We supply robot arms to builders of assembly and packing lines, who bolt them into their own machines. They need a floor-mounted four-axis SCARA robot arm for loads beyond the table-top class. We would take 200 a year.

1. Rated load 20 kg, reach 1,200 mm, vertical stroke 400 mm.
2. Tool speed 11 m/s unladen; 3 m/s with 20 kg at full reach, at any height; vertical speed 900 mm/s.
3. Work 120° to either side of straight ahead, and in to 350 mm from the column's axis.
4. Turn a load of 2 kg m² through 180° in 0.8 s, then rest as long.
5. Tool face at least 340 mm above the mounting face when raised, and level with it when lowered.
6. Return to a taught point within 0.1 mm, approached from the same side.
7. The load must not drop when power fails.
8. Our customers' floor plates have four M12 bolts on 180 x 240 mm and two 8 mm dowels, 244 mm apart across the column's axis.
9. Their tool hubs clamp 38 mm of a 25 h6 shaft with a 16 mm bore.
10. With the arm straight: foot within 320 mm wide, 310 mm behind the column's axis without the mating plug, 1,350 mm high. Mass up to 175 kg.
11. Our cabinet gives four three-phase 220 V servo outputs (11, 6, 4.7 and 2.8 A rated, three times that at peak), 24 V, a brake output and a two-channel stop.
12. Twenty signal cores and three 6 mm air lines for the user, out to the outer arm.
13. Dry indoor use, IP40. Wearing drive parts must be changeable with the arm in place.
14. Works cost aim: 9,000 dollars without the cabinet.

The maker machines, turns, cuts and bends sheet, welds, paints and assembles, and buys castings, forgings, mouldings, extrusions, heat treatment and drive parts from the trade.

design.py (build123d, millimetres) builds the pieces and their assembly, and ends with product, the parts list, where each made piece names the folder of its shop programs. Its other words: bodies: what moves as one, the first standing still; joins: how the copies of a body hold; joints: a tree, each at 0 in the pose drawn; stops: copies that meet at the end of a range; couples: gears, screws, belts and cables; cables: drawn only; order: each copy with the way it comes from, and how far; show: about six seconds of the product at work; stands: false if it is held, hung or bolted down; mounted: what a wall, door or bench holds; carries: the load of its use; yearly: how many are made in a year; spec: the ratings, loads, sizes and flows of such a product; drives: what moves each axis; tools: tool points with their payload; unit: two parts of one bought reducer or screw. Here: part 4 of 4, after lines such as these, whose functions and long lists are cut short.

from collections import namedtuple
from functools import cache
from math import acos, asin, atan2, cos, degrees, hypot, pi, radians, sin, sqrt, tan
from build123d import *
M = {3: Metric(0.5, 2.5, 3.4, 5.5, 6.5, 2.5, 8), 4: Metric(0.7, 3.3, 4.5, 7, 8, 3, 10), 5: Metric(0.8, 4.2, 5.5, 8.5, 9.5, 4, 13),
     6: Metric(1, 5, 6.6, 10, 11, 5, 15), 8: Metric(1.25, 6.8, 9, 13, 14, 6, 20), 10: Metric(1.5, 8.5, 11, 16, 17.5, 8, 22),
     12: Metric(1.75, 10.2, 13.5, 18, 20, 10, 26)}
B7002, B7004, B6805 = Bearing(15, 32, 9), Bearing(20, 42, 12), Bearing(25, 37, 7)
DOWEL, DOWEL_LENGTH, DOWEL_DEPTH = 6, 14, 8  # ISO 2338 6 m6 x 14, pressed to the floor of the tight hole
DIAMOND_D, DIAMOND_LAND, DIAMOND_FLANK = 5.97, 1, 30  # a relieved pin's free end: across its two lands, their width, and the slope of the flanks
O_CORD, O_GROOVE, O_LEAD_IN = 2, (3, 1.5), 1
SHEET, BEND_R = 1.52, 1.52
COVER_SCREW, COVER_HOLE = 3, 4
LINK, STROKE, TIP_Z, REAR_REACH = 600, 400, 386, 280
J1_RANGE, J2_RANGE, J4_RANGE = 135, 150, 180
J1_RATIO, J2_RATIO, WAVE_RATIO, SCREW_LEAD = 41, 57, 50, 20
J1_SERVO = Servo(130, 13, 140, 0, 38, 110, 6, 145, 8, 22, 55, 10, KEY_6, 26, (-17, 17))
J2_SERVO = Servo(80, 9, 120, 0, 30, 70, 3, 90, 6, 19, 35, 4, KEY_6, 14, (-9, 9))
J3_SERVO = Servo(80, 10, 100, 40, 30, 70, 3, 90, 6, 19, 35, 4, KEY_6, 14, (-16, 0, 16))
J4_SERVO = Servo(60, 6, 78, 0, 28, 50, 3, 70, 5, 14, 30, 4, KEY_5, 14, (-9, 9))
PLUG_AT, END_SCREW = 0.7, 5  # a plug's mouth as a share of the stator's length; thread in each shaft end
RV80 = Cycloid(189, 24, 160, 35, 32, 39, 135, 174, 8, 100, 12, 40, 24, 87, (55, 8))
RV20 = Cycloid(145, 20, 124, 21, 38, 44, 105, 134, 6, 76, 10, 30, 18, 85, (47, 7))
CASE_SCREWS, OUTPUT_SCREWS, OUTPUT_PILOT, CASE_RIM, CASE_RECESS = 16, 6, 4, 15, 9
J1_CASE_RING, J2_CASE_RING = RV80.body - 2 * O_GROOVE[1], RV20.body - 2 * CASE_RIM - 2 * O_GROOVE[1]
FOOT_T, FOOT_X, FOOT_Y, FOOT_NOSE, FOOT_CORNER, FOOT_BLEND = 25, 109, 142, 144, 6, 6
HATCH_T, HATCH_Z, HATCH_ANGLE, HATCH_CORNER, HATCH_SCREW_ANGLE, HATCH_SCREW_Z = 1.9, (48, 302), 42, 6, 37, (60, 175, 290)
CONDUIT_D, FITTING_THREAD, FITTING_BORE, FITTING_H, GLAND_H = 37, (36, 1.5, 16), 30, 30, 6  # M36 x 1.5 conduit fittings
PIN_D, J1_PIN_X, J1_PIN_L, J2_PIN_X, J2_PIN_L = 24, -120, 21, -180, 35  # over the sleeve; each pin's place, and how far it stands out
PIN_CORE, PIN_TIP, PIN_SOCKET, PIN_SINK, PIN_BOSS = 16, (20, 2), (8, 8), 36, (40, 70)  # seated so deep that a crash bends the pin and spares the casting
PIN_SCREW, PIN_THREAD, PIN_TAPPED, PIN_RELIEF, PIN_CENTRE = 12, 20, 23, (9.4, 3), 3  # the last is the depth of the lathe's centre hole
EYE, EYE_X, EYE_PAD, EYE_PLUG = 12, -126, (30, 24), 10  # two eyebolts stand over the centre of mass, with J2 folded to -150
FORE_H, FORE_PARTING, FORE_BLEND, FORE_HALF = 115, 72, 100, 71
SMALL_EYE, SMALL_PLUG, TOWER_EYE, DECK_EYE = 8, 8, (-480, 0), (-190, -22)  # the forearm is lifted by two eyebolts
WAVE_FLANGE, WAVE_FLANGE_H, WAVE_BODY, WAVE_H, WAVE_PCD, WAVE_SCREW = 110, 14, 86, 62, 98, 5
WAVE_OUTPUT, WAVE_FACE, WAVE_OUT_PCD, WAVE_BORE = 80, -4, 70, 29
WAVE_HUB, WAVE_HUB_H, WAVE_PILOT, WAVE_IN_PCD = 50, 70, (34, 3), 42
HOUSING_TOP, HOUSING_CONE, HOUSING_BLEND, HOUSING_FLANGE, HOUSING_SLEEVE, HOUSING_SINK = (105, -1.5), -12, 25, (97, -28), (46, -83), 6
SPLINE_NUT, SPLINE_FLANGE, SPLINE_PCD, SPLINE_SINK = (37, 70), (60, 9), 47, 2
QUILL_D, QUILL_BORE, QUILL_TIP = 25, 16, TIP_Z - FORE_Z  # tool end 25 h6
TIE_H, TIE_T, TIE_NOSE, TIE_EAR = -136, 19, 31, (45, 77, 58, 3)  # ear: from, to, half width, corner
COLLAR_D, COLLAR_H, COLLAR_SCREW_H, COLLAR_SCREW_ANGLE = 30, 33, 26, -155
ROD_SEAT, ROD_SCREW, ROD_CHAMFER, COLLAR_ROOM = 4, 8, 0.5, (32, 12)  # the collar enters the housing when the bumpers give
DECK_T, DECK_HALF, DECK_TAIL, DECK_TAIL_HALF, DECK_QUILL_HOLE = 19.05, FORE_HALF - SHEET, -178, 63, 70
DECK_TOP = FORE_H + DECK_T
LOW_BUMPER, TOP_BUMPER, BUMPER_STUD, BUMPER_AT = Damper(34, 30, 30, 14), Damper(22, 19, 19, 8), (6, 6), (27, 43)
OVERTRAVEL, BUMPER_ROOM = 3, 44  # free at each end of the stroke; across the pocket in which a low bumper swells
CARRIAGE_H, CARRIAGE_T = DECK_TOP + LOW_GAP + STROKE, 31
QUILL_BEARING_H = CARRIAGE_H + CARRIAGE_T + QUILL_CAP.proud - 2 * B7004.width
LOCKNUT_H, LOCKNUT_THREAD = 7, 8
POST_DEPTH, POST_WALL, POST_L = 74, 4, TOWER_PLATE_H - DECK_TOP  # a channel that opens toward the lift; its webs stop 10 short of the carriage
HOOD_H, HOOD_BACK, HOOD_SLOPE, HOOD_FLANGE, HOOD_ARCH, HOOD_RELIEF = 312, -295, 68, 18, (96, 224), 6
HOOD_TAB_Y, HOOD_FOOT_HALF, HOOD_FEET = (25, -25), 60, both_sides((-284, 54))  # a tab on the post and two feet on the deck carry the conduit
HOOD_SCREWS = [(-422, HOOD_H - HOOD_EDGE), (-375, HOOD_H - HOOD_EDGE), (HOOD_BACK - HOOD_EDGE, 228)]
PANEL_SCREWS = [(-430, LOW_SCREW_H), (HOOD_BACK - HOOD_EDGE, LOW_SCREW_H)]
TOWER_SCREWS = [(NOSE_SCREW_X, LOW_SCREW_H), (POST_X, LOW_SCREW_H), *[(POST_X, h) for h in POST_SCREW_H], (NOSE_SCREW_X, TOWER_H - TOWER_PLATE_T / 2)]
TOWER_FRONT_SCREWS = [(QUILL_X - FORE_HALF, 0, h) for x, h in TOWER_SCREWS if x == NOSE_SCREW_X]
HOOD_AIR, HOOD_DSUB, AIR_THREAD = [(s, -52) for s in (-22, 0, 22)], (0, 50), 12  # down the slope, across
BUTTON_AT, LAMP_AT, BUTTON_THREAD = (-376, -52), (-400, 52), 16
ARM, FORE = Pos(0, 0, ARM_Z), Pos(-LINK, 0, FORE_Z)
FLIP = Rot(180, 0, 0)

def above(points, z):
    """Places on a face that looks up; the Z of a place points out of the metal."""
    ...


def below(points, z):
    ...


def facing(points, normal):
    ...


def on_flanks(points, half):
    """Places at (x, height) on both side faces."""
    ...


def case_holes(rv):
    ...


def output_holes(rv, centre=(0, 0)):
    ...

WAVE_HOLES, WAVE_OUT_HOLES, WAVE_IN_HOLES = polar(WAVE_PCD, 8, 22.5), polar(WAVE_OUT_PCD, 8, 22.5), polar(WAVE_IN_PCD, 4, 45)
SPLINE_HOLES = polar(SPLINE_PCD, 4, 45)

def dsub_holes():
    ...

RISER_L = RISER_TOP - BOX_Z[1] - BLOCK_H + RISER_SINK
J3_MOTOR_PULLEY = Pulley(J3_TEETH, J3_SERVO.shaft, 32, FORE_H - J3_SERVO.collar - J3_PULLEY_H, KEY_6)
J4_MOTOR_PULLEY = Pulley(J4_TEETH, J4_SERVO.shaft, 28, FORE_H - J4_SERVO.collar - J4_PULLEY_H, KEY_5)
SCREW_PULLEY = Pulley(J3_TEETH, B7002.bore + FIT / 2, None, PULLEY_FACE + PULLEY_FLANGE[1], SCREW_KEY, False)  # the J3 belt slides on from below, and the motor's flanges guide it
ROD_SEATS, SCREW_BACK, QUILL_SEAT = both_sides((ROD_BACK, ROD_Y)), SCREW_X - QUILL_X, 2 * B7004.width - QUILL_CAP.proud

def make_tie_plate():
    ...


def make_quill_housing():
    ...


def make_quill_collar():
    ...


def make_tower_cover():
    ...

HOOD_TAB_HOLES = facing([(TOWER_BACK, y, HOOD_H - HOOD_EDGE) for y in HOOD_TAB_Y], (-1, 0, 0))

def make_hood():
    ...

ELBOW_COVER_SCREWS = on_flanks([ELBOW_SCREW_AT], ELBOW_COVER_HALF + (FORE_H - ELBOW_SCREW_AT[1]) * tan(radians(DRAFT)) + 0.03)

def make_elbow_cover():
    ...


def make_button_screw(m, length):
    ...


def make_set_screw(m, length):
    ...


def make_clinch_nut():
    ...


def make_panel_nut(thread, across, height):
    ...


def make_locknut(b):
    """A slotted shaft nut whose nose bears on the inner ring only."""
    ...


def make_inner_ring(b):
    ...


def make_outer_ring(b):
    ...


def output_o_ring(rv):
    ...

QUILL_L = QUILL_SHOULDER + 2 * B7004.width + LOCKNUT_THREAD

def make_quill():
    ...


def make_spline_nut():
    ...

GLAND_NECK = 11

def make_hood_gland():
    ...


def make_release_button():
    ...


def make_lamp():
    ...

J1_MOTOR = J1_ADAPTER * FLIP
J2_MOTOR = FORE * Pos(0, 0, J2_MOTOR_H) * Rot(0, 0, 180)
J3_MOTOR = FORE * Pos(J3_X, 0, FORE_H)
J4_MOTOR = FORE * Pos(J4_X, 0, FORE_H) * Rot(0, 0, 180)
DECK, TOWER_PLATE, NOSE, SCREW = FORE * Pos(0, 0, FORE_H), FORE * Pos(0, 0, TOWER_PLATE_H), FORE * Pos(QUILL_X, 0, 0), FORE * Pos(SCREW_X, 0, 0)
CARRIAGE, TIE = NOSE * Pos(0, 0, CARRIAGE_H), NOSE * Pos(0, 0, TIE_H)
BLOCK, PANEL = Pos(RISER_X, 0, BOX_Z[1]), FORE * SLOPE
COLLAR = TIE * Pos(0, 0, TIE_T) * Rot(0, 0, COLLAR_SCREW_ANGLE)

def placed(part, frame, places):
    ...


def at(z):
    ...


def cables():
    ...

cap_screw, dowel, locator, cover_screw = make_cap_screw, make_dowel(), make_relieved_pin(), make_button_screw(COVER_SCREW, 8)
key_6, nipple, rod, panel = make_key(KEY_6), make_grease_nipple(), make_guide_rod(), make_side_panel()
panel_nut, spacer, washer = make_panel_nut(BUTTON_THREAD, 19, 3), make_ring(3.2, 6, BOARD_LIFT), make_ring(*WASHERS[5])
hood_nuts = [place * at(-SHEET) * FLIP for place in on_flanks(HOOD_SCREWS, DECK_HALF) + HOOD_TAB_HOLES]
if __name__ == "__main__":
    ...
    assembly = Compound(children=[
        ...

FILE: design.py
        *placed(cap_screw(ROD_SCREW, 30), CARRIAGE, above(ROD_SEATS, CARRIAGE_T - ROD_SCREW - 1)),  # Upper rod screw
        TIE * make_tie_plate(),  # Tie plate-1
        *placed(cap_screw(ROD_SCREW, 20), TIE, below(ROD_SEATS, ROD_SCREW + 0.5)),  # Lower rod screw
        *placed(make_inner_ring(B6805), TIE, [at(TIE_T - 2 * B6805.width), at(TIE_T - B6805.width)]),  # Tie bearing inner ring
        *placed(make_outer_ring(B6805), TIE, [at(TIE_T - 2 * B6805.width), at(TIE_T - B6805.width)]),  # Tie bearing outer ring
        NOSE * at(QUILL_TIP) * make_quill(),  # Quill-1
        NOSE * at(QUILL_BEARING_H + 2 * B7004.width) * make_locknut(B7004),  # Quill locknut-1
        COLLAR * make_quill_collar(),  # Quill collar-1
        *placed(make_set_screw(4, 2.5), COLLAR, facing([(COLLAR_D / 2, 0, COLLAR_SCREW_H)], (1, 0, 0))),  # Collar set screw
        NOSE * at(WAVE_FACE) * make_quill_housing(),  # Quill housing-1
        *placed(cap_screw(WAVE_SCREW, 25), NOSE, below(WAVE_OUT_HOLES, HOUSING_FLANGE[1] + HOUSING_SINK)),  # Housing screw
        NOSE * at(WAVE_FACE - SPLINE_SINK) * make_spline_nut(),  # Spline nut-1
        *placed(cap_screw(5, 20), NOSE, above(SPLINE_HOLES, WAVE_FACE - SPLINE_SINK + SPLINE_FLANGE[1])),  # Spline nut screw
        FORE * make_tower_cover(),  # Tower cover-1
        *placed(cover_screw, FORE, on_flanks(TOWER_SCREWS, FORE_HALF) + facing(TOWER_FRONT_SCREWS, (-1, 0, 0))),  # Tower screw
        FORE * make_hood(),  # Hood-1
        *placed(make_clinch_nut(), FORE, hood_nuts),  # Clinch nut
        *[FORE * place * at(POST_WALL) * cap_screw(COVER_SCREW, 10) for place in HOOD_TAB_HOLES],  # Hood screw
        *placed(make_button_screw(4, 10), FORE, above(HOOD_FEET, DECK_TOP + SHEET)),  # Hood foot screw
        *placed(panel, FORE, [Pos(0, y, 0) * Rot(90, 0, 0) for y in (FORE_HALF, -DECK_HALF)]),  # Side panel
        *placed(make_button_screw(COVER_SCREW, 6), FORE, on_flanks(HOOD_SCREWS + PANEL_SCREWS, FORE_HALF)),  # Panel screw
        PANEL * make_hood_gland(),  # Hood gland-1
        PANEL * at(-SHEET) * FLIP * make_panel_nut(FITTING_THREAD[0], 43, 5),  # Gland nut-1
        FORE * Pos(*BUTTON_AT, HOOD_H) * make_release_button(),  # Release button-1
        FORE * Pos(*LAMP_AT, HOOD_H) * make_lamp(),  # Lamp-1
        *placed(panel_nut, FORE, below([BUTTON_AT, LAMP_AT], HOOD_H - SHEET)),  # Panel nut
        FORE * make_elbow_cover(),  # Elbow cover-1
        *placed(cover_screw, FORE, ELBOW_COVER_SCREWS),  # Elbow cover screw
    ])


# ================================================================ The product
WHITE = "#efefec paint"
TOP, UNDER, REAR, FRONT, LEFT, RIGHT = [0, 0, 1], [0, 0, -1], [1, 0, 0], [-1, 0, 0], [0, 1, 0], [0, -1, 0]
OUT, IN = [1, 0, 1], [-1, 0, -1]  # square to the hood's slope


def made(name, material, finish, **more):
    return {name: {"folder": name.lower().replace(" ", "_"), "material": material, "finish": finish, **more}}


def bought(name, sold_as, material=None, finish=None, grams=None, threads=None):
    given = {"bought": sold_as, "material": material, "finish": finish, "grams": grams, "threads": threads}
    return {name: {k: v for k, v in given.items() if v}}


def thread(d, pitch, z0, z1, male=False, xy=(0, 0)):
    return {"male": male, "d": d, "pitch": pitch, "from": [*xy, z0], "to": [*xy, z1]}


def taps(m, points, z0, z1):
    return [thread(m, M[m].pitch, z0, z1, xy=p) for p in points]


def servo_parts(axis, servo, sold_as, grams):
    parts = bought(f"{axis} stator", sold_as, "aluminium", "black paint", grams[0])
    parts |= bought(f"{axis} rotor", sold_as, "steel", "steel", grams[1], taps(END_SCREW, [(0, 0)], -servo.shaft_l, M[END_SCREW].depth - servo.shaft_l))
    parts |= bought(f"{axis} encoder", sold_as, "PA6-GF30", "#a01e1e plastic", grams[2])
    return parts | (bought(f"{axis} brake", sold_as, "steel", "blackened steel", grams[3]) if servo.brake else {})


def cycloid_parts(axis, rv, case_ring, sold_as, grams):
    return (bought(f"{axis} reducer case", sold_as, "steel", "#2c2c2c paint", grams[0], taps(rv.screw, case_holes(rv), 0, rv.flange_h - 3))
            | bought(f"{axis} reducer output", sold_as, "steel", "blackened steel", grams[1], taps(rv.out_screw, output_holes(rv), rv.face, rv.face - M[rv.out_screw].depth))
            | bought(f"{axis} pinion", sold_as, "steel", "steel", grams[2])
            | bought(f"{axis} case O-ring", f"ORING {case_ring:g}x{O_CORD}", "rubber NBR") | bought(f"{axis} output O-ring", f"ORING {output_o_ring(rv)}x{O_CORD}", "rubber NBR")
            | bought(f"{axis} lip seal", f"radial shaft seal {rv.hub}x{rv.seal[0]}x{rv.seal[1]} NBR", "rubber NBR", "black rubber"))


def bearing_parts(name, sold_as):
    return bought(f"{name} inner ring", sold_as, "steel", "steel") | bought(f"{name} outer ring", sold_as, "steel", "steel")


def n(name, first, last=None):
    """Copies 1 to first of a piece, or first to last."""
    return [f"{name}-{k}" for k in (range(first, last + 1) if last else range(1, first + 1))]


def one(*names):
    return [name if name[-1].isdigit() and "-" in name[-3:] or name[0] == "@" else name + "-1" for name in names]


def put(copies, way=None, travel=60, **more):
    return {"put": one(copies) if isinstance(copies, str) else one(*copies), **({"from": way, "travel": travel} if way else {}), **more}


def flanks(name, count):
    return [put(n(name, count // 2), LEFT, 20), put(n(name, count // 2 + 1, count), RIGHT, 20)]


def earthing(k, way, travel=20, fastener=None):
    return [put(copy, way, travel) for copy in (f"Earth washer-{k}", f"Earth lug-{k}", fastener or f"Earth screw-{k}")]


def servo_copies(axis):
    return [f"{axis} stator", f"{axis} rotor", f"{axis} encoder", *[f"{axis} brake"] * (axis == "J3")]


def rings(name, k=1):
    return [f"{name} inner ring-{k}", f"{name} outer ring-{k}"]


def hinge(name, on, frame, **more):
    return {"name": name, "type": "hinge", "on": on, "moves": more.pop("moves", name), "at": list(frame.position), "axis": TOP, **more}


# Socket screws in the drives and the lift are of class 12.9 and go in with medium threadlocker; drain plugs and nipples with thread sealant.
STANDARD = {
    "ISO7380 M3x8": ["Floor cover screw", "Service cover screw", "Tower screw", "Elbow cover screw", "Battery hatch screw"], "ISO7380 M3x6": ["Panel screw"], "ISO7380 M4x8": ["Hatch screw"], "ISO7380 M4x10": ["Plate screw", "Bushing screw", "Hood foot screw"],
    "ISO2338 6x14": ["Seat dowel", "Box dowel", "Deck dowel", "Post dowel"], "ISO10642 M4x12": ["Cap screw"],
    "ISO4026 M6x30": ["Riser set screw"], "ISO4026 M6x8": ["Drain plug"], "ISO4026 M4x2.5": ["Collar set screw"], "CLINCH M3": ["Clinch nut"], "STUD M4x8": ["Earth stud"], "ISO4032 M4": ["Earth nut"],
    "ISO7089 M5": ["Slot washer", "Ball nut washer"], "ISO7089 M10": ["J2 output washer"], "ISO7089 M12": ["J1 output washer"],
    "ISO4762 M3x5": ["Holder screw"], "ISO4762 M3x10": ["Hood screw"], "ISO4762 M3x12": ["Board screw"], "ISO4762 M3x14": ["Brake board screw"],
    "ISO4762 M4x6": ["Earth screw"], "ISO4762 M4x8": ["Clip screw"], "ISO4762 M4x10": ["Connector screw"], "ISO4762 M4x14": ["Bearing cap screw"], "ISO4762 M4x16": ["Harness clip screw"], "ISO4762 M4x30": ["Reducer pulley screw"],
    "ISO4762 M5x12": ["J4 motor screw"], "ISO4762 M5x16": ["Pulley screw"], "ISO4762 M5x20": ["J4 case screw", "Ball nut screw", "Spline nut screw"],
    "ISO4762 M5x25": ["Slot screw", "Housing screw"], "ISO4762 M5x30": ["Pinion screw"], "ISO4762 M5x40": ["Block screw"],
    "ISO4762 M6x16": ["J3 motor screw"], "ISO4762 M6x20": ["Box screw", "J2 motor screw", "Tower plate screw"], "ISO4762 M6x25": ["Post screw"], "ISO4762 M6x30": ["Deck screw"], "ISO4762 M6x35": ["Tail screw"], "ISO4762 M6x50": ["J2 case screw"],
    "ISO4762 M8x20": ["Lower rod screw"], "ISO4762 M8x30": ["J1 motor screw", "Upper rod screw"], "ISO4762 M8x70": ["J1 case screw"],
    "ISO4762 M10x30": ["Buffer screw"], "ISO4762 M10x35": ["J2 output screw"], "ISO4762 M10x40": ["Seat screw"], "ISO4762 M12x40": ["J1 output screw"]}
IRON, CAST, ALLOY, SHEET_ALLOY, SHEET_STEEL, STEEL = "cast iron", "aluminium A356", "aluminium 6061-T6", "aluminium 5052-H32", "steel DC01", "mild steel S235"
WAVE, BALL_SCREW, SPLINE = "hollow strain wave reducer size 25, 50:1, sealed and oil-filled, input to 7500 rpm, with crossed-roller bearing for 156 N m", "ball screw 20 x 20, ends machined, with flanged nut", "hollow ball spline 25 h6, ends machined, with flanged nut"
PIECES = [
    made("Base", IRON, WHITE), made("Reducer seat", IRON, WHITE), made("Rear box", IRON, WHITE), made("Inner arm", CAST, WHITE), made("Forearm", CAST, WHITE),
    made("Floor cover", SHEET_STEEL, "zinc steel"), made("Service cover", SHEET_STEEL, WHITE), made("Connector plate", STEEL, WHITE), made("Tower cover", SHEET_ALLOY, WHITE), made("Hood", SHEET_STEEL, WHITE),
    made("Side panel", SHEET_ALLOY, WHITE), made("Belt hatch", SHEET_STEEL, WHITE), made("Battery hatch", STEEL, WHITE), made("Elbow cover", "ABS V0", "#efefec plastic"), made("Shoulder cap", SHEET_ALLOY, WHITE), made("Elbow cap", SHEET_ALLOY, WHITE),
    made("Riser block", ALLOY, WHITE), made("Riser", STEEL, "#3a3a3a paint", threads=[thread(*FITTING_THREAD[:2], RISER_L, RISER_L - FITTING_THREAD[2])]),
    made("J1 motor adapter", "steel C45", "blackened steel"), made("J2 motor adapter", "steel C45", "blackened steel"), made("Buffer", "steel C45", "blackened steel"),
    *[made(f"{axis} stop pin", "alloy steel 42CrMo4", "yellow zinc steel", threads=[thread(PIN_SCREW, M[PIN_SCREW].pitch, -PIN_RELIEF[1], -PIN_THREAD, True)]) for axis in ("J1", "J2")],
    made("Deck", ALLOY, "aluminium"), made("Tower post", ALLOY, WHITE), made("Tower plate", ALLOY, WHITE), made("Carriage", ALLOY, "aluminium"), made("Tie plate", ALLOY, "aluminium"),
    made("J3 motor plate", STEEL, "zinc steel"), made("J4 motor plate", STEEL, "zinc steel"), made("Reducer pulley", ALLOY, "aluminium"),
    made("Screw bearing cap", "steel C45", "blackened steel"), made("Quill bearing cap", "steel C45", "blackened steel"), made("Guide rod", "hardened shaft steel", "steel"),
    made("Quill housing", "stainless steel 303", "stainless steel"), made("Quill collar", "stainless steel 303", "stainless steel"),
    made("Battery board", "FR4", "green plastic"), made("Brake board", "FR4", "green plastic"),
    servo_parts("J1", J1_SERVO, "AC servo motor 130 flange, 220 V 2 kW, 9.55 N m, to 3000 rpm, with 23-bit absolute encoder and plugs", (6000, 2200, 300)),
    servo_parts("J2", J2_SERVO, "AC servo motor 80 flange, 220 V 1 kW, 3.2 N m, to 5000 rpm, with 23-bit absolute encoder and plugs", (2100, 850, 150)),
    servo_parts("J3", J3_SERVO, "AC servo motor 80 flange, 220 V 750 W, 2.4 N m, to 6000 rpm, with 24 V 3.2 N m brake, 23-bit absolute encoder and plugs", (1750, 750, 150, 750)),
    servo_parts("J4", J4_SERVO, "AC servo motor 60 flange, 220 V 400 W, 1.27 N m, to 6000 rpm, with 23-bit absolute encoder and plugs", (900, 330, 100)),

    cycloid_parts("J1", RV80, J1_CASE_RING, f"compact cycloidal reducer size 80N, {J1_RATIO}:1, with main bearings for 2150 N m, tapped flange and input pinion", (3600, 5700, 400)),
    cycloid_parts("J2", RV20, J2_CASE_RING, f"cycloidal reducer size 20E, {J2_RATIO}:1, with main bearings for 882 N m, tapped flange and input pinion", (1700, 3000, 170)),
    bought("J4 reducer case", WAVE, "steel", "steel", 1100), bought("Flexspline", WAVE, "steel", "steel", 350, taps(WAVE_SCREW, WAVE_OUT_HOLES, WAVE_FACE, WAVE_FACE + 11)),
    bought("Wave generator", WAVE, "steel", "steel", 400, taps(4, WAVE_IN_HOLES, WAVE_HUB_H, WAVE_H)),
    bought("Ball screw", BALL_SCREW, "steel", "steel", 1200, [thread(B7002.bore, 1, 0, LOCKNUT_THREAD + 2, True)]),
    bought("Ball nut", BALL_SCREW, "steel", "steel", 350),
    bought("Quill", SPLINE, "steel", "steel", 1650, [thread(B7004.bore, 1, QUILL_L, QUILL_L - LOCKNUT_THREAD - 2, True)]), bought("Spline nut", SPLINE, "steel", "steel", 340),
    bought("Screw locknut", "self-locking shaft locknut M15x1", "steel", "blackened steel", threads=[thread(B7002.bore, 1, 0, LOCKNUT_H)]),
    bought("Quill locknut", "self-locking shaft locknut M20x1", "steel", "blackened steel", threads=[thread(B7004.bore, 1, 0, LOCKNUT_H)]),
    bearing_parts("Screw bearing", "angular contact ball bearing 7002, 15x32x9"), bearing_parts("Quill bearing", "angular contact ball bearing 7004, 20x42x12"),
    bearing_parts("Top bearing", "BEARING 6002"), bearing_parts("Tie bearing", "BEARING 6805"), bought("Ball bushing", "linear ball bearing LM16LUU, 16x28x70", "steel", "steel", 145),
    bought("Motor key", "parallel key DIN 6885 A 6x6x25", "steel", "steel"), bought("J4 motor key", "parallel key DIN 6885 A 5x5x20", "steel", "steel"), bought("Screw key", "parallel key DIN 6885 A 5x5x16", "steel", "steel"),
    bought("J3 belt", "timing belt 400-5GT-15, glass cord, 420 N working tension", "rubber CR", "black rubber", 25), bought("J4 belt", "timing belt HTD 900-5M-15", "rubber CR", "black rubber", 55),
    *[bought(name, f"timing pulley {profile}-15, {p.teeth} teeth, {'two flanges' if p.flanged else 'no flanges'}, bored {p.bore:.0f} H7 with keyway", "aluminium", "aluminium")
      for name, profile, p in (("J3 motor pulley", "5GT", J3_MOTOR_PULLEY), ("Screw pulley", "5GT", SCREW_PULLEY), ("J4 motor pulley", "HTD 5M", J4_MOTOR_PULLEY))],
    bought("End washer", "shaft end washer 5.5 x 25 x 3", "steel", "blackened steel"), bought("Screw spacer", "ground inner ring spacer 15 x 20 x 4", "steel", "steel"),
    *[bought(name, f"elastomer profile damper {b.d} x {b.height}, {b.stroke} mm stroke, {joules} J, with M6 stud", "TPE", "black plastic", grams, [thread(BUMPER_STUD[0], 1, 0, -BUMPER_STUD[1], True)])
      for name, b, joules, grams in (("Bumper", LOW_BUMPER, 63, 22), ("Top bumper", TOP_BUMPER, 15, 8))],
    *[bought(f"{axis} pin sleeve", f"polyurethane buffer sleeve {PIN_D} x {PIN_CORE} x {length - PIN_TIP[1]}, 90 Shore A", "TPU", "#c79a55 plastic") for axis, length in (("J1", J1_PIN_L), ("J2", J2_PIN_L))],
    *[bought(name, f"threaded blanking plug M{m} x {length}", "PA6", "#efefec plastic", threads=[thread(m, M[m].pitch, 0, -length, True)])
      for name, m, length in (("Eye plug", EYE, EYE_PLUG), ("Blanking plug", SMALL_EYE, SMALL_PLUG))],
    bought("Grease nipple", "grease nipple DIN 71412 A M6", "steel", "zinc steel", threads=[thread(6, 1, 0, -5, True)]),
    bought("Riser fitting", "swivel conduit fitting M36x1.5", "PA6", "#3a3a3a plastic", threads=[thread(*FITTING_THREAD[:2], 0, 3 - FITTING_THREAD[2], True)]),
    bought("Hood gland", "bulkhead conduit gland M36x1.5, swivelling, with strain relief", "PA6", "#2c2c2c plastic", threads=[thread(*FITTING_THREAD[:2], 0, -GLAND_NECK, True)]),
    bought("Gland nut", "gland locknut M36x1.5", "brass", "nickel", threads=[thread(*FITTING_THREAD[:2], 0, 5)]),
    bought("Air fitting", "push-in bulkhead union 6 mm, 45 degrees, M12x1", "brass", "brass", 16, [thread(AIR_THREAD, 1, 0, 11, True)]),
    bought("Air fitting nut", "bulkhead nut M12x1", "brass", "brass", threads=[thread(AIR_THREAD, 1, 0, 4)]),
    bought("User socket", "D-sub socket, 26 pins, shell A, with angled hood", "zinc", "nickel", 25, taps(3, dsub_holes(), 0, -6)),
    bought("Encoder socket", "shielded D-sub socket, 26 pins of 3 A, shell A, coded, with straight hood", "zinc", "nickel", 22, taps(3, dsub_holes(), 0, -6)),
    bought("Heavy connector", "heavy-duty modular connector size 10B, 400 V, 8 x 40 A, 8 x 16 A and earth, bulkhead housing with two levers", "aluminium", "#dcdcda paint", 260),
    bought("Release button", "push button 16 mm, 24 V 3 A", "PA6", "black plastic", 10, [thread(BUTTON_THREAD, 1, 0, -12, True)]),
    bought("Lamp", "LED panel indicator 16 mm, 24 V 20 mA", "PA6", "#d98a1e plastic", 8, [thread(BUTTON_THREAD, 1, 0, -12, True)]),
    bought("Panel nut", "panel nut M16x1", "brass", "nickel", threads=[thread(BUTTON_THREAD, 1, 0, 3)]),
    bought("Cell", "primary lithium cell ER14505, size AA, 3.6 V 2.4 Ah", "steel", "#3f6fb5 plastic", 19), bought("Cell holder", "clip holder for one AA cell, with leads", "PP", "black plastic", 9),
    bought("Bushing washer", "wide washer DIN 9021 M4", "steel", "stainless steel"), bought("Earth washer", "toothed lock washer DIN 6798 A 4.3", "steel", "zinc steel"),
    bought("Pinion seal", "bonded seal washer M5, 5.7 x 9 x 1", "steel", "zinc steel"),
    *[bought(name, f"diamond locating pin {DOWEL} m6 x {DOWEL_LENGTH}, hardened, head {DIAMOND_D} with lands {DIAMOND_LAND} wide", "steel", "steel") for name in ("Box locator", "Arm dowel", "Deck locator", "Post locator")],
    bought("Jack post", "D-sub jack post with M3 stud", "brass", "nickel", threads=[thread(3, 0.5, 0, -6, True)]),
    bought("Harness clip", "P-clip 31 mm", "PA6", "black plastic"), bought("Clip spacer", "spacer 4.3 x 8 x 8", "brass", "nickel"),
    bought("Earth lug", "crimp ring terminal M4", "copper", "tin"), bought("Cable clip", "P-clip 13 mm", "PA6", "black plastic"), bought("Board spacer", "nylon spacer 3.2 x 6 x 7", "PA6", "white plastic"),
    *[bought(name, size, finish="stainless steel" * size.startswith(("ISO7380", "ISO10642"))) for size, names in STANDARD.items() for name in names]]

ORDER = [
    # Shoulder drive
    {"group": "J1 motor", "steps": [put(servo_copies("J1")), put("Motor key-1", REAR, 20), put("J1 pinion", TOP), put("Pinion seal-1", TOP, 40), put("Pinion screw-1", TOP, 100)]},
    {"group": "J1 adapter", "steps": [put("J1 motor adapter"), put("J1 lip seal", TOP, 30), put("Drain plug-1", UNDER, 20)]},
    {"group": "shoulder drive", "steps": [
        put("Reducer seat"), put(["J1 reducer case", "J1 reducer output"], TOP, 80), put("J1 case O-ring", UNDER, 20), put("@J1 adapter", UNDER, 40),
        put(n("J1 case screw", CASE_SCREWS), UNDER, 90), put("@J1 motor", UNDER, 130), put(n("J1 motor screw", 4), UNDER, 200)]},
    put("Base"), put("Floor cover", UNDER, 20), put(n("Floor cover screw", 4), UNDER, 20), put("Seat dowel", TOP, 20), put("@shoulder drive", TOP, 260), put(n("Seat screw", 8) + n("Tail screw", 2), TOP), put(n("Buffer", 2), TOP, 30), put(n("Buffer screw", 2), TOP),
    # Rear box and riser
    put(["Box dowel", "Box locator"], REAR, 20), put("Rear box", REAR, 30), put(n("Box screw", 6), REAR, 120), *earthing(2, REAR, 100),
    put("Clip spacer", REAR, 100), put("Harness clip", REAR, 100), put("Harness clip screw", REAR, 100), put("Riser block", TOP, 30), put(n("Block screw", 4), TOP, 70),
    put("Riser", TOP), put(n("Riser set screw", 2), REAR, 40), put("Riser fitting", TOP, 30),
    # Inner arm
    *[{"group": f"{axis} pin", "steps": [put(f"{axis} stop pin"), put(f"{axis} pin sleeve", TOP, 100)]} for axis in ("J1", "J2")],
    {"group": "inner arm", "steps": [put("Inner arm"), put("Arm dowel-1", UNDER, 30), put("Arm dowel-2", TOP, 50), put("@J1 pin", UNDER, 70)]},
    put("J1 output O-ring", TOP, 20), put("@inner arm", TOP, 40), put(n("J1 output washer", OUTPUT_SCREWS), TOP, 130), put(n("J1 output screw", OUTPUT_SCREWS), TOP, 160), put("Grease nipple-1", TOP, 130),
    put("Shoulder cap", TOP, 20), put(n("Cap screw", 6), TOP, 20),
    # Deck with the lift and both wrist motors
    {"group": "J3 motor", "steps": [put(servo_copies("J3")), put("Motor key-3", REAR, 20)]},
    {"group": "J4 motor", "steps": [put(servo_copies("J4")), put("J4 motor key", FRONT, 20)]},
    {"group": "carriage", "steps": [
        put("Carriage"), put(rings("Quill bearing"), TOP, 40), put(rings("Quill bearing", 2), TOP, 40), put("Quill bearing cap", TOP, 20), put(n("Bearing cap screw", 5, 8), TOP, 30)]},
    {"group": "lift", "steps": [
        put(["Ball screw", "Ball nut"]), put("@carriage", UNDER, 530), put(n("Ball nut washer", 4), TOP, 30), put(n("Ball nut screw", 4), TOP, 40)]},
    {"group": "post", "steps": [put("Tower post"), put(["Post dowel-1", "Post locator-1"], UNDER, 20), put(["Post dowel-2", "Post locator-2"], TOP, 20)]},
    {"group": "tower plate", "steps": [put("Tower plate"), put(rings("Top bearing"), UNDER, 20), put(n("Top bumper", 2), UNDER, 20)]},
    {"group": "deck", "steps": [
        put("Deck"), put(rings("Screw bearing", 2), UNDER, 30), put(rings("Screw bearing"), UNDER, 30), put("Screw bearing cap", UNDER, 20), put(n("Bearing cap screw", 4), UNDER, 30),
        put(["J3 motor plate", "J4 motor plate"], UNDER, 50), put(n("Slot washer", 8), TOP, 20), put(n("Slot screw", 8), TOP, 40),
        put("@J3 motor", TOP), put(n("J3 motor screw", 4), TOP, 190), put("@J4 motor", TOP), put(n("J4 motor screw", 4), TOP, 130),
        put(n("Bumper", 2), TOP, 20), put("@post", TOP, 200), put(n("Post screw", 4), UNDER, 40), put("@lift", TOP, 70), put("Screw spacer", UNDER, 50),
        put("Screw key", REAR, 15), put(["J3 motor pulley", "J4 motor pulley"], UNDER, 40), put(n("End washer", 2), UNDER, 20), put(n("Pulley screw", 2), UNDER, 30),
        put("J3 belt", in_place="threaded"), put("Screw pulley", UNDER, 40), put("Screw locknut", UNDER, 20),
        put(n("Board spacer", 5, 8), TOP, 20), put("Brake board", TOP, 20), put(n("Brake board screw", 4), TOP, 30),
        put("Cable clip", TOP, 20), put("Clip screw", TOP, 20), *earthing(3, TOP), *earthing(4, TOP)]},
    # Forearm
    {"group": "J2 motor", "steps": [put(servo_copies("J2")), put("Motor key-2", FRONT, 20), put("J2 pinion", UNDER), put("Pinion seal-2", UNDER, 50), put("Pinion screw-2", UNDER, 100)]},
    {"group": "J2 adapter", "steps": [put("J2 motor adapter"), put("J2 lip seal", UNDER, 30), put("J2 case O-ring", UNDER, 20), put("Drain plug-2", TOP, 20)]},
    {"group": "quill", "steps": [put(["Quill", "Spline nut"]), put("Quill housing", UNDER, 200), put(n("Spline nut screw", 4), TOP, 30)]},
    {"group": "tie plate", "steps": [put("Tie plate"), put(rings("Tie bearing"), TOP, 30), put(rings("Tie bearing", 2), TOP, 30)]},
    {"group": "forearm", "steps": [
        put("Forearm"), put(n("Ball bushing", 2), UNDER, 80), put(n("Bushing washer", 2), UNDER, 20), put(n("Bushing screw", 2), UNDER, 20),
        put("@J2 pin", UNDER, 70), put(["J2 reducer case", "J2 reducer output"], UNDER), put("@J2 adapter", TOP, 100), put(n("J2 case screw", CASE_SCREWS), TOP, 130),
        put("@J2 motor", TOP, 160), put(n("J2 motor screw", 4), TOP, 170),
        put(["J4 reducer case", "Flexspline", "Wave generator"], UNDER, 90), put(n("J4 case screw", 8), UNDER, 40), put("Reducer pulley", TOP), put(n("Reducer pulley screw", 4), TOP),
        put(["Deck dowel", "Deck locator"], TOP, 20), put("@deck", TOP, 70), put(n("Deck screw", 4), TOP, 530), put(n("Deck screw", 5, 8), TOP, 40),
        put("J4 belt", in_place="threaded"), put("Belt hatch", UNDER, 20), put(n("Hatch screw", 6), UNDER, 20),
        put("@quill", UNDER, 620), put(n("Housing screw", 8), UNDER, 40), put("Quill locknut", TOP, 30),
        put("Quill collar", UNDER, 110), put("Collar set screw", [cos(radians(COLLAR_SCREW_ANGLE)), sin(radians(COLLAR_SCREW_ANGLE)), 0], 15),
        put("Guide rod-1", UNDER, 700), put("Guide rod-2", UNDER, 700), put(n("Upper rod screw", 2), TOP, 40), put("@tie plate", UNDER, 70), put(n("Lower rod screw", 2), UNDER, 30),
        put("@tower plate", TOP, 40), put(n("Tower plate screw", 4), TOP, 30)]},
    put("J2 output O-ring", TOP, 40), put("@forearm", TOP, 50), put(n("J2 output washer", OUTPUT_SCREWS), UNDER, 120), put(n("J2 output screw", OUTPUT_SCREWS), UNDER, 140), put("Grease nipple-2", UNDER, 120),
    put("Elbow cap", UNDER, 20), put(n("Cap screw", 7, 12), UNDER, 20),
    # Connectors, harness and covers
    {"group": "connector plate", "steps": [
        put("Connector plate"), put("Heavy connector", REAR, 30), put(n("Connector screw", 4), REAR, 50), put(n("Air fitting", 3), FRONT, 30), put(n("Air fitting nut", 3), REAR, 30),
        put("User socket-1", FRONT, 20), put("Encoder socket", FRONT, 20), put(n("Jack post", 2) + n("Jack post", 5, 6), REAR, 20), *earthing(1, FRONT)]},
    {"group": "battery", "steps": [
        put("Battery hatch"), put("Cell holder", FRONT, 20), put(n("Holder screw", 2), FRONT, 20), put("Cell", FRONT, 20),
        put(n("Board spacer", 4), FRONT, 20), put("Battery board", FRONT, 20), put(n("Board screw", 4), FRONT, 20)]},
    put("@connector plate", REAR, 40), put(n("Plate screw", 6), REAR, 20), put("@battery", REAR, 40), put(n("Battery hatch screw", 4), REAR, 20), put("Service cover", FRONT, 40),
    *[put(n("Service cover screw", first, first + 2), [cos(radians(a)), sin(radians(a)), 0], 20) for first, a in ((1, 180 + HATCH_SCREW_ANGLE), (4, 180 - HATCH_SCREW_ANGLE))],
    {"group": "hood", "steps": [
        put("Hood"), put(n("Clinch nut", 3), RIGHT, 10), put(n("Clinch nut", 4, 6), LEFT, 10), put(n("Clinch nut", 7, 8), REAR, 10), put("Hood gland", OUT, 20), put("Gland nut", IN, 20),
        put(n("Air fitting", 4, 6), IN, 25), put(n("Air fitting nut", 4, 6), OUT, 25), put("User socket-2", IN, 20), put(n("Jack post", 3, 4), OUT, 20),
        put(["Release button", "Lamp"], TOP, 40), put(n("Panel nut", 2), UNDER, 30), put("Earth stud", TOP, 20), *earthing(5, UNDER, fastener="Earth nut")]},
    put("@hood", TOP, 190), put(n("Hood screw", 2), FRONT, 30), put(n("Hood foot screw", 2), TOP, 20),
    put("Tower cover", FRONT, 240), *flanks("Tower screw", 2 * len(TOWER_SCREWS)), put(n("Tower screw", 15, 16), FRONT, 20),
    *flanks("Side panel", 2), *flanks("Panel screw", 2 * len(HOOD_SCREWS + PANEL_SCREWS)), put("Elbow cover", TOP, 130), *flanks("Elbow cover screw", 2),
    put([*n("Eye plug", 2), "Blanking plug-2"], TOP, 20), put("Blanking plug-1", LEFT, 20)]

FOREARM = [
    *one("Forearm", "J2 stop pin", "J2 pin sleeve", "J2 reducer case", "J2 case O-ring", "J2 motor adapter", "J2 lip seal", "J2 stator", "J2 encoder", "J4 reducer case", "Deck", "Tower post",
         "Tower plate", "Top bearing outer ring", "Screw bearing cap", "J3 motor plate", "J3 stator", "J3 brake", "J3 encoder", "J4 motor plate", "J4 stator", "J4 encoder", "J3 belt", "J4 belt",
         "Brake board", "Cable clip", "Clip screw", "Earth stud", "Earth nut", "Drain plug-2", "Belt hatch", "Tower cover", "Hood", "Hood gland", "Gland nut", "Release button", "Lamp", "User socket-2", "Elbow cover"),
    *n("Hatch screw", 6), *n("Earth washer", 3, 5), *n("Earth lug", 3, 5), *n("Earth screw", 3, 4),
    *n("J2 case screw", CASE_SCREWS), *n("J2 motor screw", 4), *n("Ball bushing", 2), *n("Bushing washer", 2), *n("Bushing screw", 2), *n("J4 case screw", 8), *one("Deck dowel", "Deck locator"), *n("Deck screw", 8), *n("Post dowel", 2), *n("Post locator", 2), *n("Post screw", 4),
    *n("Tower plate screw", 4), *n("Bumper", 2), *n("Top bumper", 2), *n("Screw bearing outer ring", 2), *n("Bearing cap screw", 4), *n("J3 motor screw", 4), *n("J4 motor screw", 4), *n("Slot washer", 8),
    *n("Slot screw", 8), *n("Board spacer", 5, 8), *n("Brake board screw", 4), *n("Tower screw", 16), *n("Clinch nut", 8), *n("Side panel", 2), *n("Panel screw", 10), *n("Panel nut", 2),
    *n("Air fitting", 4, 6), *n("Air fitting nut", 4, 6), *n("Jack post", 3, 4), *n("Elbow cover screw", 2), *n("Hood screw", 2), *n("Hood foot screw", 2), *n("Blanking plug", 2)]

product = {
    "name": "Four-axis SCARA robot, 1200 mm reach, 20 kg",
    "yearly": 200,
    "pieces": {name: piece for entry in PIECES for name, piece in entry.items()},
    "bodies": {
        "base": ["Base-1"],
        "J1 rotor": one("J1 rotor", "Motor key-1", "J1 pinion", "Pinion seal-1", "Pinion screw-1"),
        "inner arm": [*one("Inner arm", "J1 reducer output", "J1 output O-ring", "J2 reducer output", "J2 output O-ring", "Shoulder cap", "Elbow cap", "J1 stop pin", "J1 pin sleeve"), *n("Eye plug", 2),
                      *[copy for axis in ("J1", "J2") for name in ("washer", "screw") for copy in n(f"{axis} output {name}", OUTPUT_SCREWS)], *n("Arm dowel", 2), *n("Grease nipple", 2), *n("Cap screw", 12)],
        "forearm": FOREARM,
        "J2 rotor": one("J2 rotor", "Motor key-2", "J2 pinion", "Pinion seal-2", "Pinion screw-2"),
        "J3 rotor": one("J3 rotor", "Motor key-3", "J3 motor pulley", "End washer-1", "Pulley screw-1"),
        "ball screw": [*one("Ball screw", "Screw locknut", "Screw key", "Screw pulley", "Screw spacer", "Top bearing inner ring"), *n("Screw bearing inner ring", 2)],
        "carriage": [*one("Carriage", "Ball nut", "Quill bearing cap", "Tie plate"), *n("Ball nut washer", 4), *n("Ball nut screw", 4), *n("Quill bearing outer ring", 2), *n("Bearing cap screw", 5, 8),
                     *n("Guide rod", 2), *n("Upper rod screw", 2), *n("Lower rod screw", 2), *n("Tie bearing outer ring", 2)],
        "quill": [*one("Quill", "Quill locknut", "Quill collar", "Collar set screw"), *n("Quill bearing inner ring", 2), *n("Tie bearing inner ring", 2)],
        "spline nut": [*one("Flexspline", "Quill housing", "Spline nut"), *n("Housing screw", 8), *n("Spline nut screw", 4)],
        "wave generator": [*one("Wave generator", "Reducer pulley"), *n("Reducer pulley screw", 4)],
        "J4 rotor": one("J4 rotor", "J4 motor key", "J4 motor pulley", "End washer-2", "Pulley screw-2")},
    "joins": [[copy, host, "press"] for host, copies in {
        "Base-1": one("Seat dowel", "Box dowel", "Box locator"), "Inner arm-1": n("Arm dowel", 2), "Forearm-1": one("Deck dowel", "Deck locator"), "Tower post-1": n("Post dowel", 2) + n("Post locator", 2),
        "J1 motor adapter-1": one("J1 lip seal"), "J2 motor adapter-1": one("J2 lip seal"), "Hood-1": n("Clinch nut", 8) + one("Earth stud"), "Tower plate-1": one("Top bearing outer ring"),
        "Tie plate-1": n("Tie bearing outer ring", 2)}.items() for copy in copies] + [["Cell-1", "Cell holder-1", "clamp"]],
    "joints": [
        hinge("J1", "base", ARM, moves="inner arm", range=[-J1_RANGE, J1_RANGE]),
        hinge("J2", "inner arm", FORE, moves="forearm", range=[-J2_RANGE, J2_RANGE]),
        {"name": "J3", "type": "slide", "on": "forearm", "moves": "carriage", "at": list(CARRIAGE.position), "axis": TOP, "range": [-STROKE - OVERTRAVEL, OVERTRAVEL]},
        hinge("J4", "carriage", NOSE * at(QUILL_BEARING_H), moves="quill", range=[-J4_RANGE, J4_RANGE]),
        hinge("J1 rotor", "base", J1_MOTOR), hinge("J2 rotor", "forearm", J2_MOTOR), hinge("J3 rotor", "forearm", J3_MOTOR), hinge("J4 rotor", "forearm", J4_MOTOR),
        hinge("ball screw", "forearm", SCREW * at(FORE_H)), hinge("spline nut", "forearm", NOSE), hinge("wave generator", "forearm", NOSE * at(WAVE_H))],
    # The ranges of J1 and J2 are the controller's: each drive follows a braking curve that ends at the range's end, and a second channel watches it.
    # A degree beyond, the sleeved pins meet the buffers and the inner arm's flank. The sleeves take 20 J unharmed: an arm pushed by hand, or jogged at 250 mm/s.
    # A harder blow bends the pin, which takes about 300 J at J1 and 250 J at J2 and is then changed; its seat in the casting is the stronger of the two.
    # J3's range is from bumper to bumper; the controller keeps to the stroke, 0 to -400, which leaves 3 mm free at each end.
    "stops": [{"joint": "J3", "at": -STROKE - OVERTRAVEL, "between": ["Carriage-1", "Bumper-1"]}, {"joint": "J3", "at": OVERTRAVEL, "between": ["Carriage-1", "Top bumper-1"]}],
    "couples": [
        {"follows": "J1 rotor", "drive": "J1", "ratio": J1_RATIO, "between": one("J1 pinion", "J1 reducer output"), "unit": True},
        {"follows": "J2 rotor", "drive": "J2", "ratio": -J2_RATIO, "between": one("J2 pinion", "J2 reducer output"), "unit": True},
        {"follows": "ball screw", "drive": "J3", "ratio": -360 / SCREW_LEAD, "between": one("Ball screw", "Ball nut"), "unit": True},
        {"follows": "J3 rotor", "drive": "ball screw", "between": one("J3 motor pulley", "Screw pulley"), "belt": "J3 belt-1"},
        {"follows": "spline nut", "drive": "J4", "ratio": 1, "between": one("Spline nut", "Quill"), "unit": True},
        {"follows": "wave generator", "drive": "spline nut", "ratio": -WAVE_RATIO, "between": one("Wave generator", "Flexspline"), "unit": True},
        {"follows": "J4 rotor", "drive": "wave generator", "between": one("J4 motor pulley", "Reducer pulley"), "belt": "J4 belt-1"}],
    # Ratings: the motor's torque through its gearing at 80% (ball screw and belt 85%), or the reducer's limit where that is lower.
    # The speeds are the most that each axis does unladen. Together, with the arm straight (12.4 m/s), they put 1930 of the allowed 2150 N m on J1's bearing, and 870 of 882 on J2's.
    # The controller lowers them with load and pose. At every height of the quill it keeps the moment on the wrist's bearing under 145 of its 156 N m, with no help from the rods:
    #   with 20 kg the tool's sideways acceleration, the centripetal part included, stays under 36, 23, 17, 13 and 11 m/s2 with the quill 0, 100, 200, 300 and 400 down.
    # With 20 kg it also keeps J1 under 280 deg/s while the elbow is bent: the outer arm's 27 kg m then pull at J2 with 386 of its 412 N m.
    "drives": [
        {"joint": "J1", "by": one("J1 stator", "J1 rotor"), "rated": 310, "peak": 930, "speed": 368, "brake": False},
        {"joint": "J2", "by": one("J2 stator", "J2 rotor"), "rated": 145, "peak": 412, "speed": 450, "brake": False},
        {"joint": "J3", "by": one("J3 stator", "J3 rotor"), "rated": 640, "peak": 1900, "speed": 1000, "brake": True},
        {"joint": "J4", "by": one("J4 stator", "J4 rotor"), "rated": 39, "peak": 98, "speed": 720, "brake": False}],
    "tools": [{"on": "Quill-1", "at": [-2 * LINK, 0, TIP_Z], "payload_kg": 20}],
    # Supply, all from the cabinet, which has the mains fuses. Its two-channel stop circuit ramps the four drives down, then cuts them and the brake output (stop category 1).
    # A drive that is cut shorts its motor's windings, which brakes J1 and J2, and lets J3 sink slowly while the release button is held.
    #   220 V three-phase from drive 1, 11 A rated and 33 A peak: J1 motor, by 40 A contacts and the 10 mm cable (4 x 2.5 mm2) through the base's window.
    #   220 V three-phase from drive 2, 6 A rated and 18 A peak: J2 motor, by 40 A contacts and a 7.2 mm cable (4 x 1.5 mm2) in the conduit.
    #   220 V three-phase from drive 3, 4.7 A rated and 14.1 A peak: J3 motor, by 16 A contacts and a 7.2 mm cable (4 x 1.5 mm2) in the conduit.
    #   220 V three-phase from drive 4, 2.8 A rated and 8.4 A peak: J4 motor, by 16 A contacts and a 6 mm cable (4 x 0.75 mm2) in the conduit.
    #   5 V 0.2 A from each drive: its encoder, by the encoder socket and a shielded cable of three pairs (supply, data, battery); J1's through the window, the others in the conduit.
    #   3.6 V 0.4 mA from the cell: the battery board, and from its four diodes the battery pairs in the encoder socket's hood. A spare cell on the second header bridges a change.
    #   24 V 0.5 A and drive 3's brake output: the brake board, by the heavy connector's spare contacts and the 4 mm cable; from there the J3 brake, the release button and the lamp.
    #   Earth: from the heavy connector to a ring terminal with a screw of its own on the connector plate, in the rear box and on the deck; from the deck to a stud in the hood.
    #   For the user: 20 cores between the two D-subs, and three 6 mm air lines at 6 bar.
    "cables": cables(),
    "order": ORDER,
    "show": [
        {"move": {"J1": 50, "J2": 60}, "seconds": 0.8}, {"move": {"J3": -280}, "seconds": 0.5}, {"move": {"J4": -90}, "seconds": 0.4}, {"move": {"J3": 0}, "seconds": 0.5},
        {"move": {"J1": -45, "J2": 105}, "seconds": 1.2}, {"move": {"J3": -340}, "seconds": 0.6}, {"move": {"J4": 120}, "seconds": 0.7}, {"move": {"J3": 0}, "seconds": 0.6},
        {"move": {"J1": 0, "J2": 0, "J4": 0}, "seconds": 1.0}],
    "stands": False,
    "mounted": ["Base-1"],
    "carries": [{"on": ["Quill-1"], "newtons": 200}],
    "spec": {"grams": 155000, "volts": 220, "ip": 40, "size": [2 * LINK + FORE_HALF + REAR_REACH, 2 * FOOT_Y, 1183],
             "work": [{"drive": "J3", "by": "motor", "out": "J3", "travel": STROKE, "newtons": 200, "rated": 640}],
             "loads": [{"on": "Quill-1", "newtons": 200, "way": UNDER}, {"joint": "J4", "newton_metres": 39}]},
}
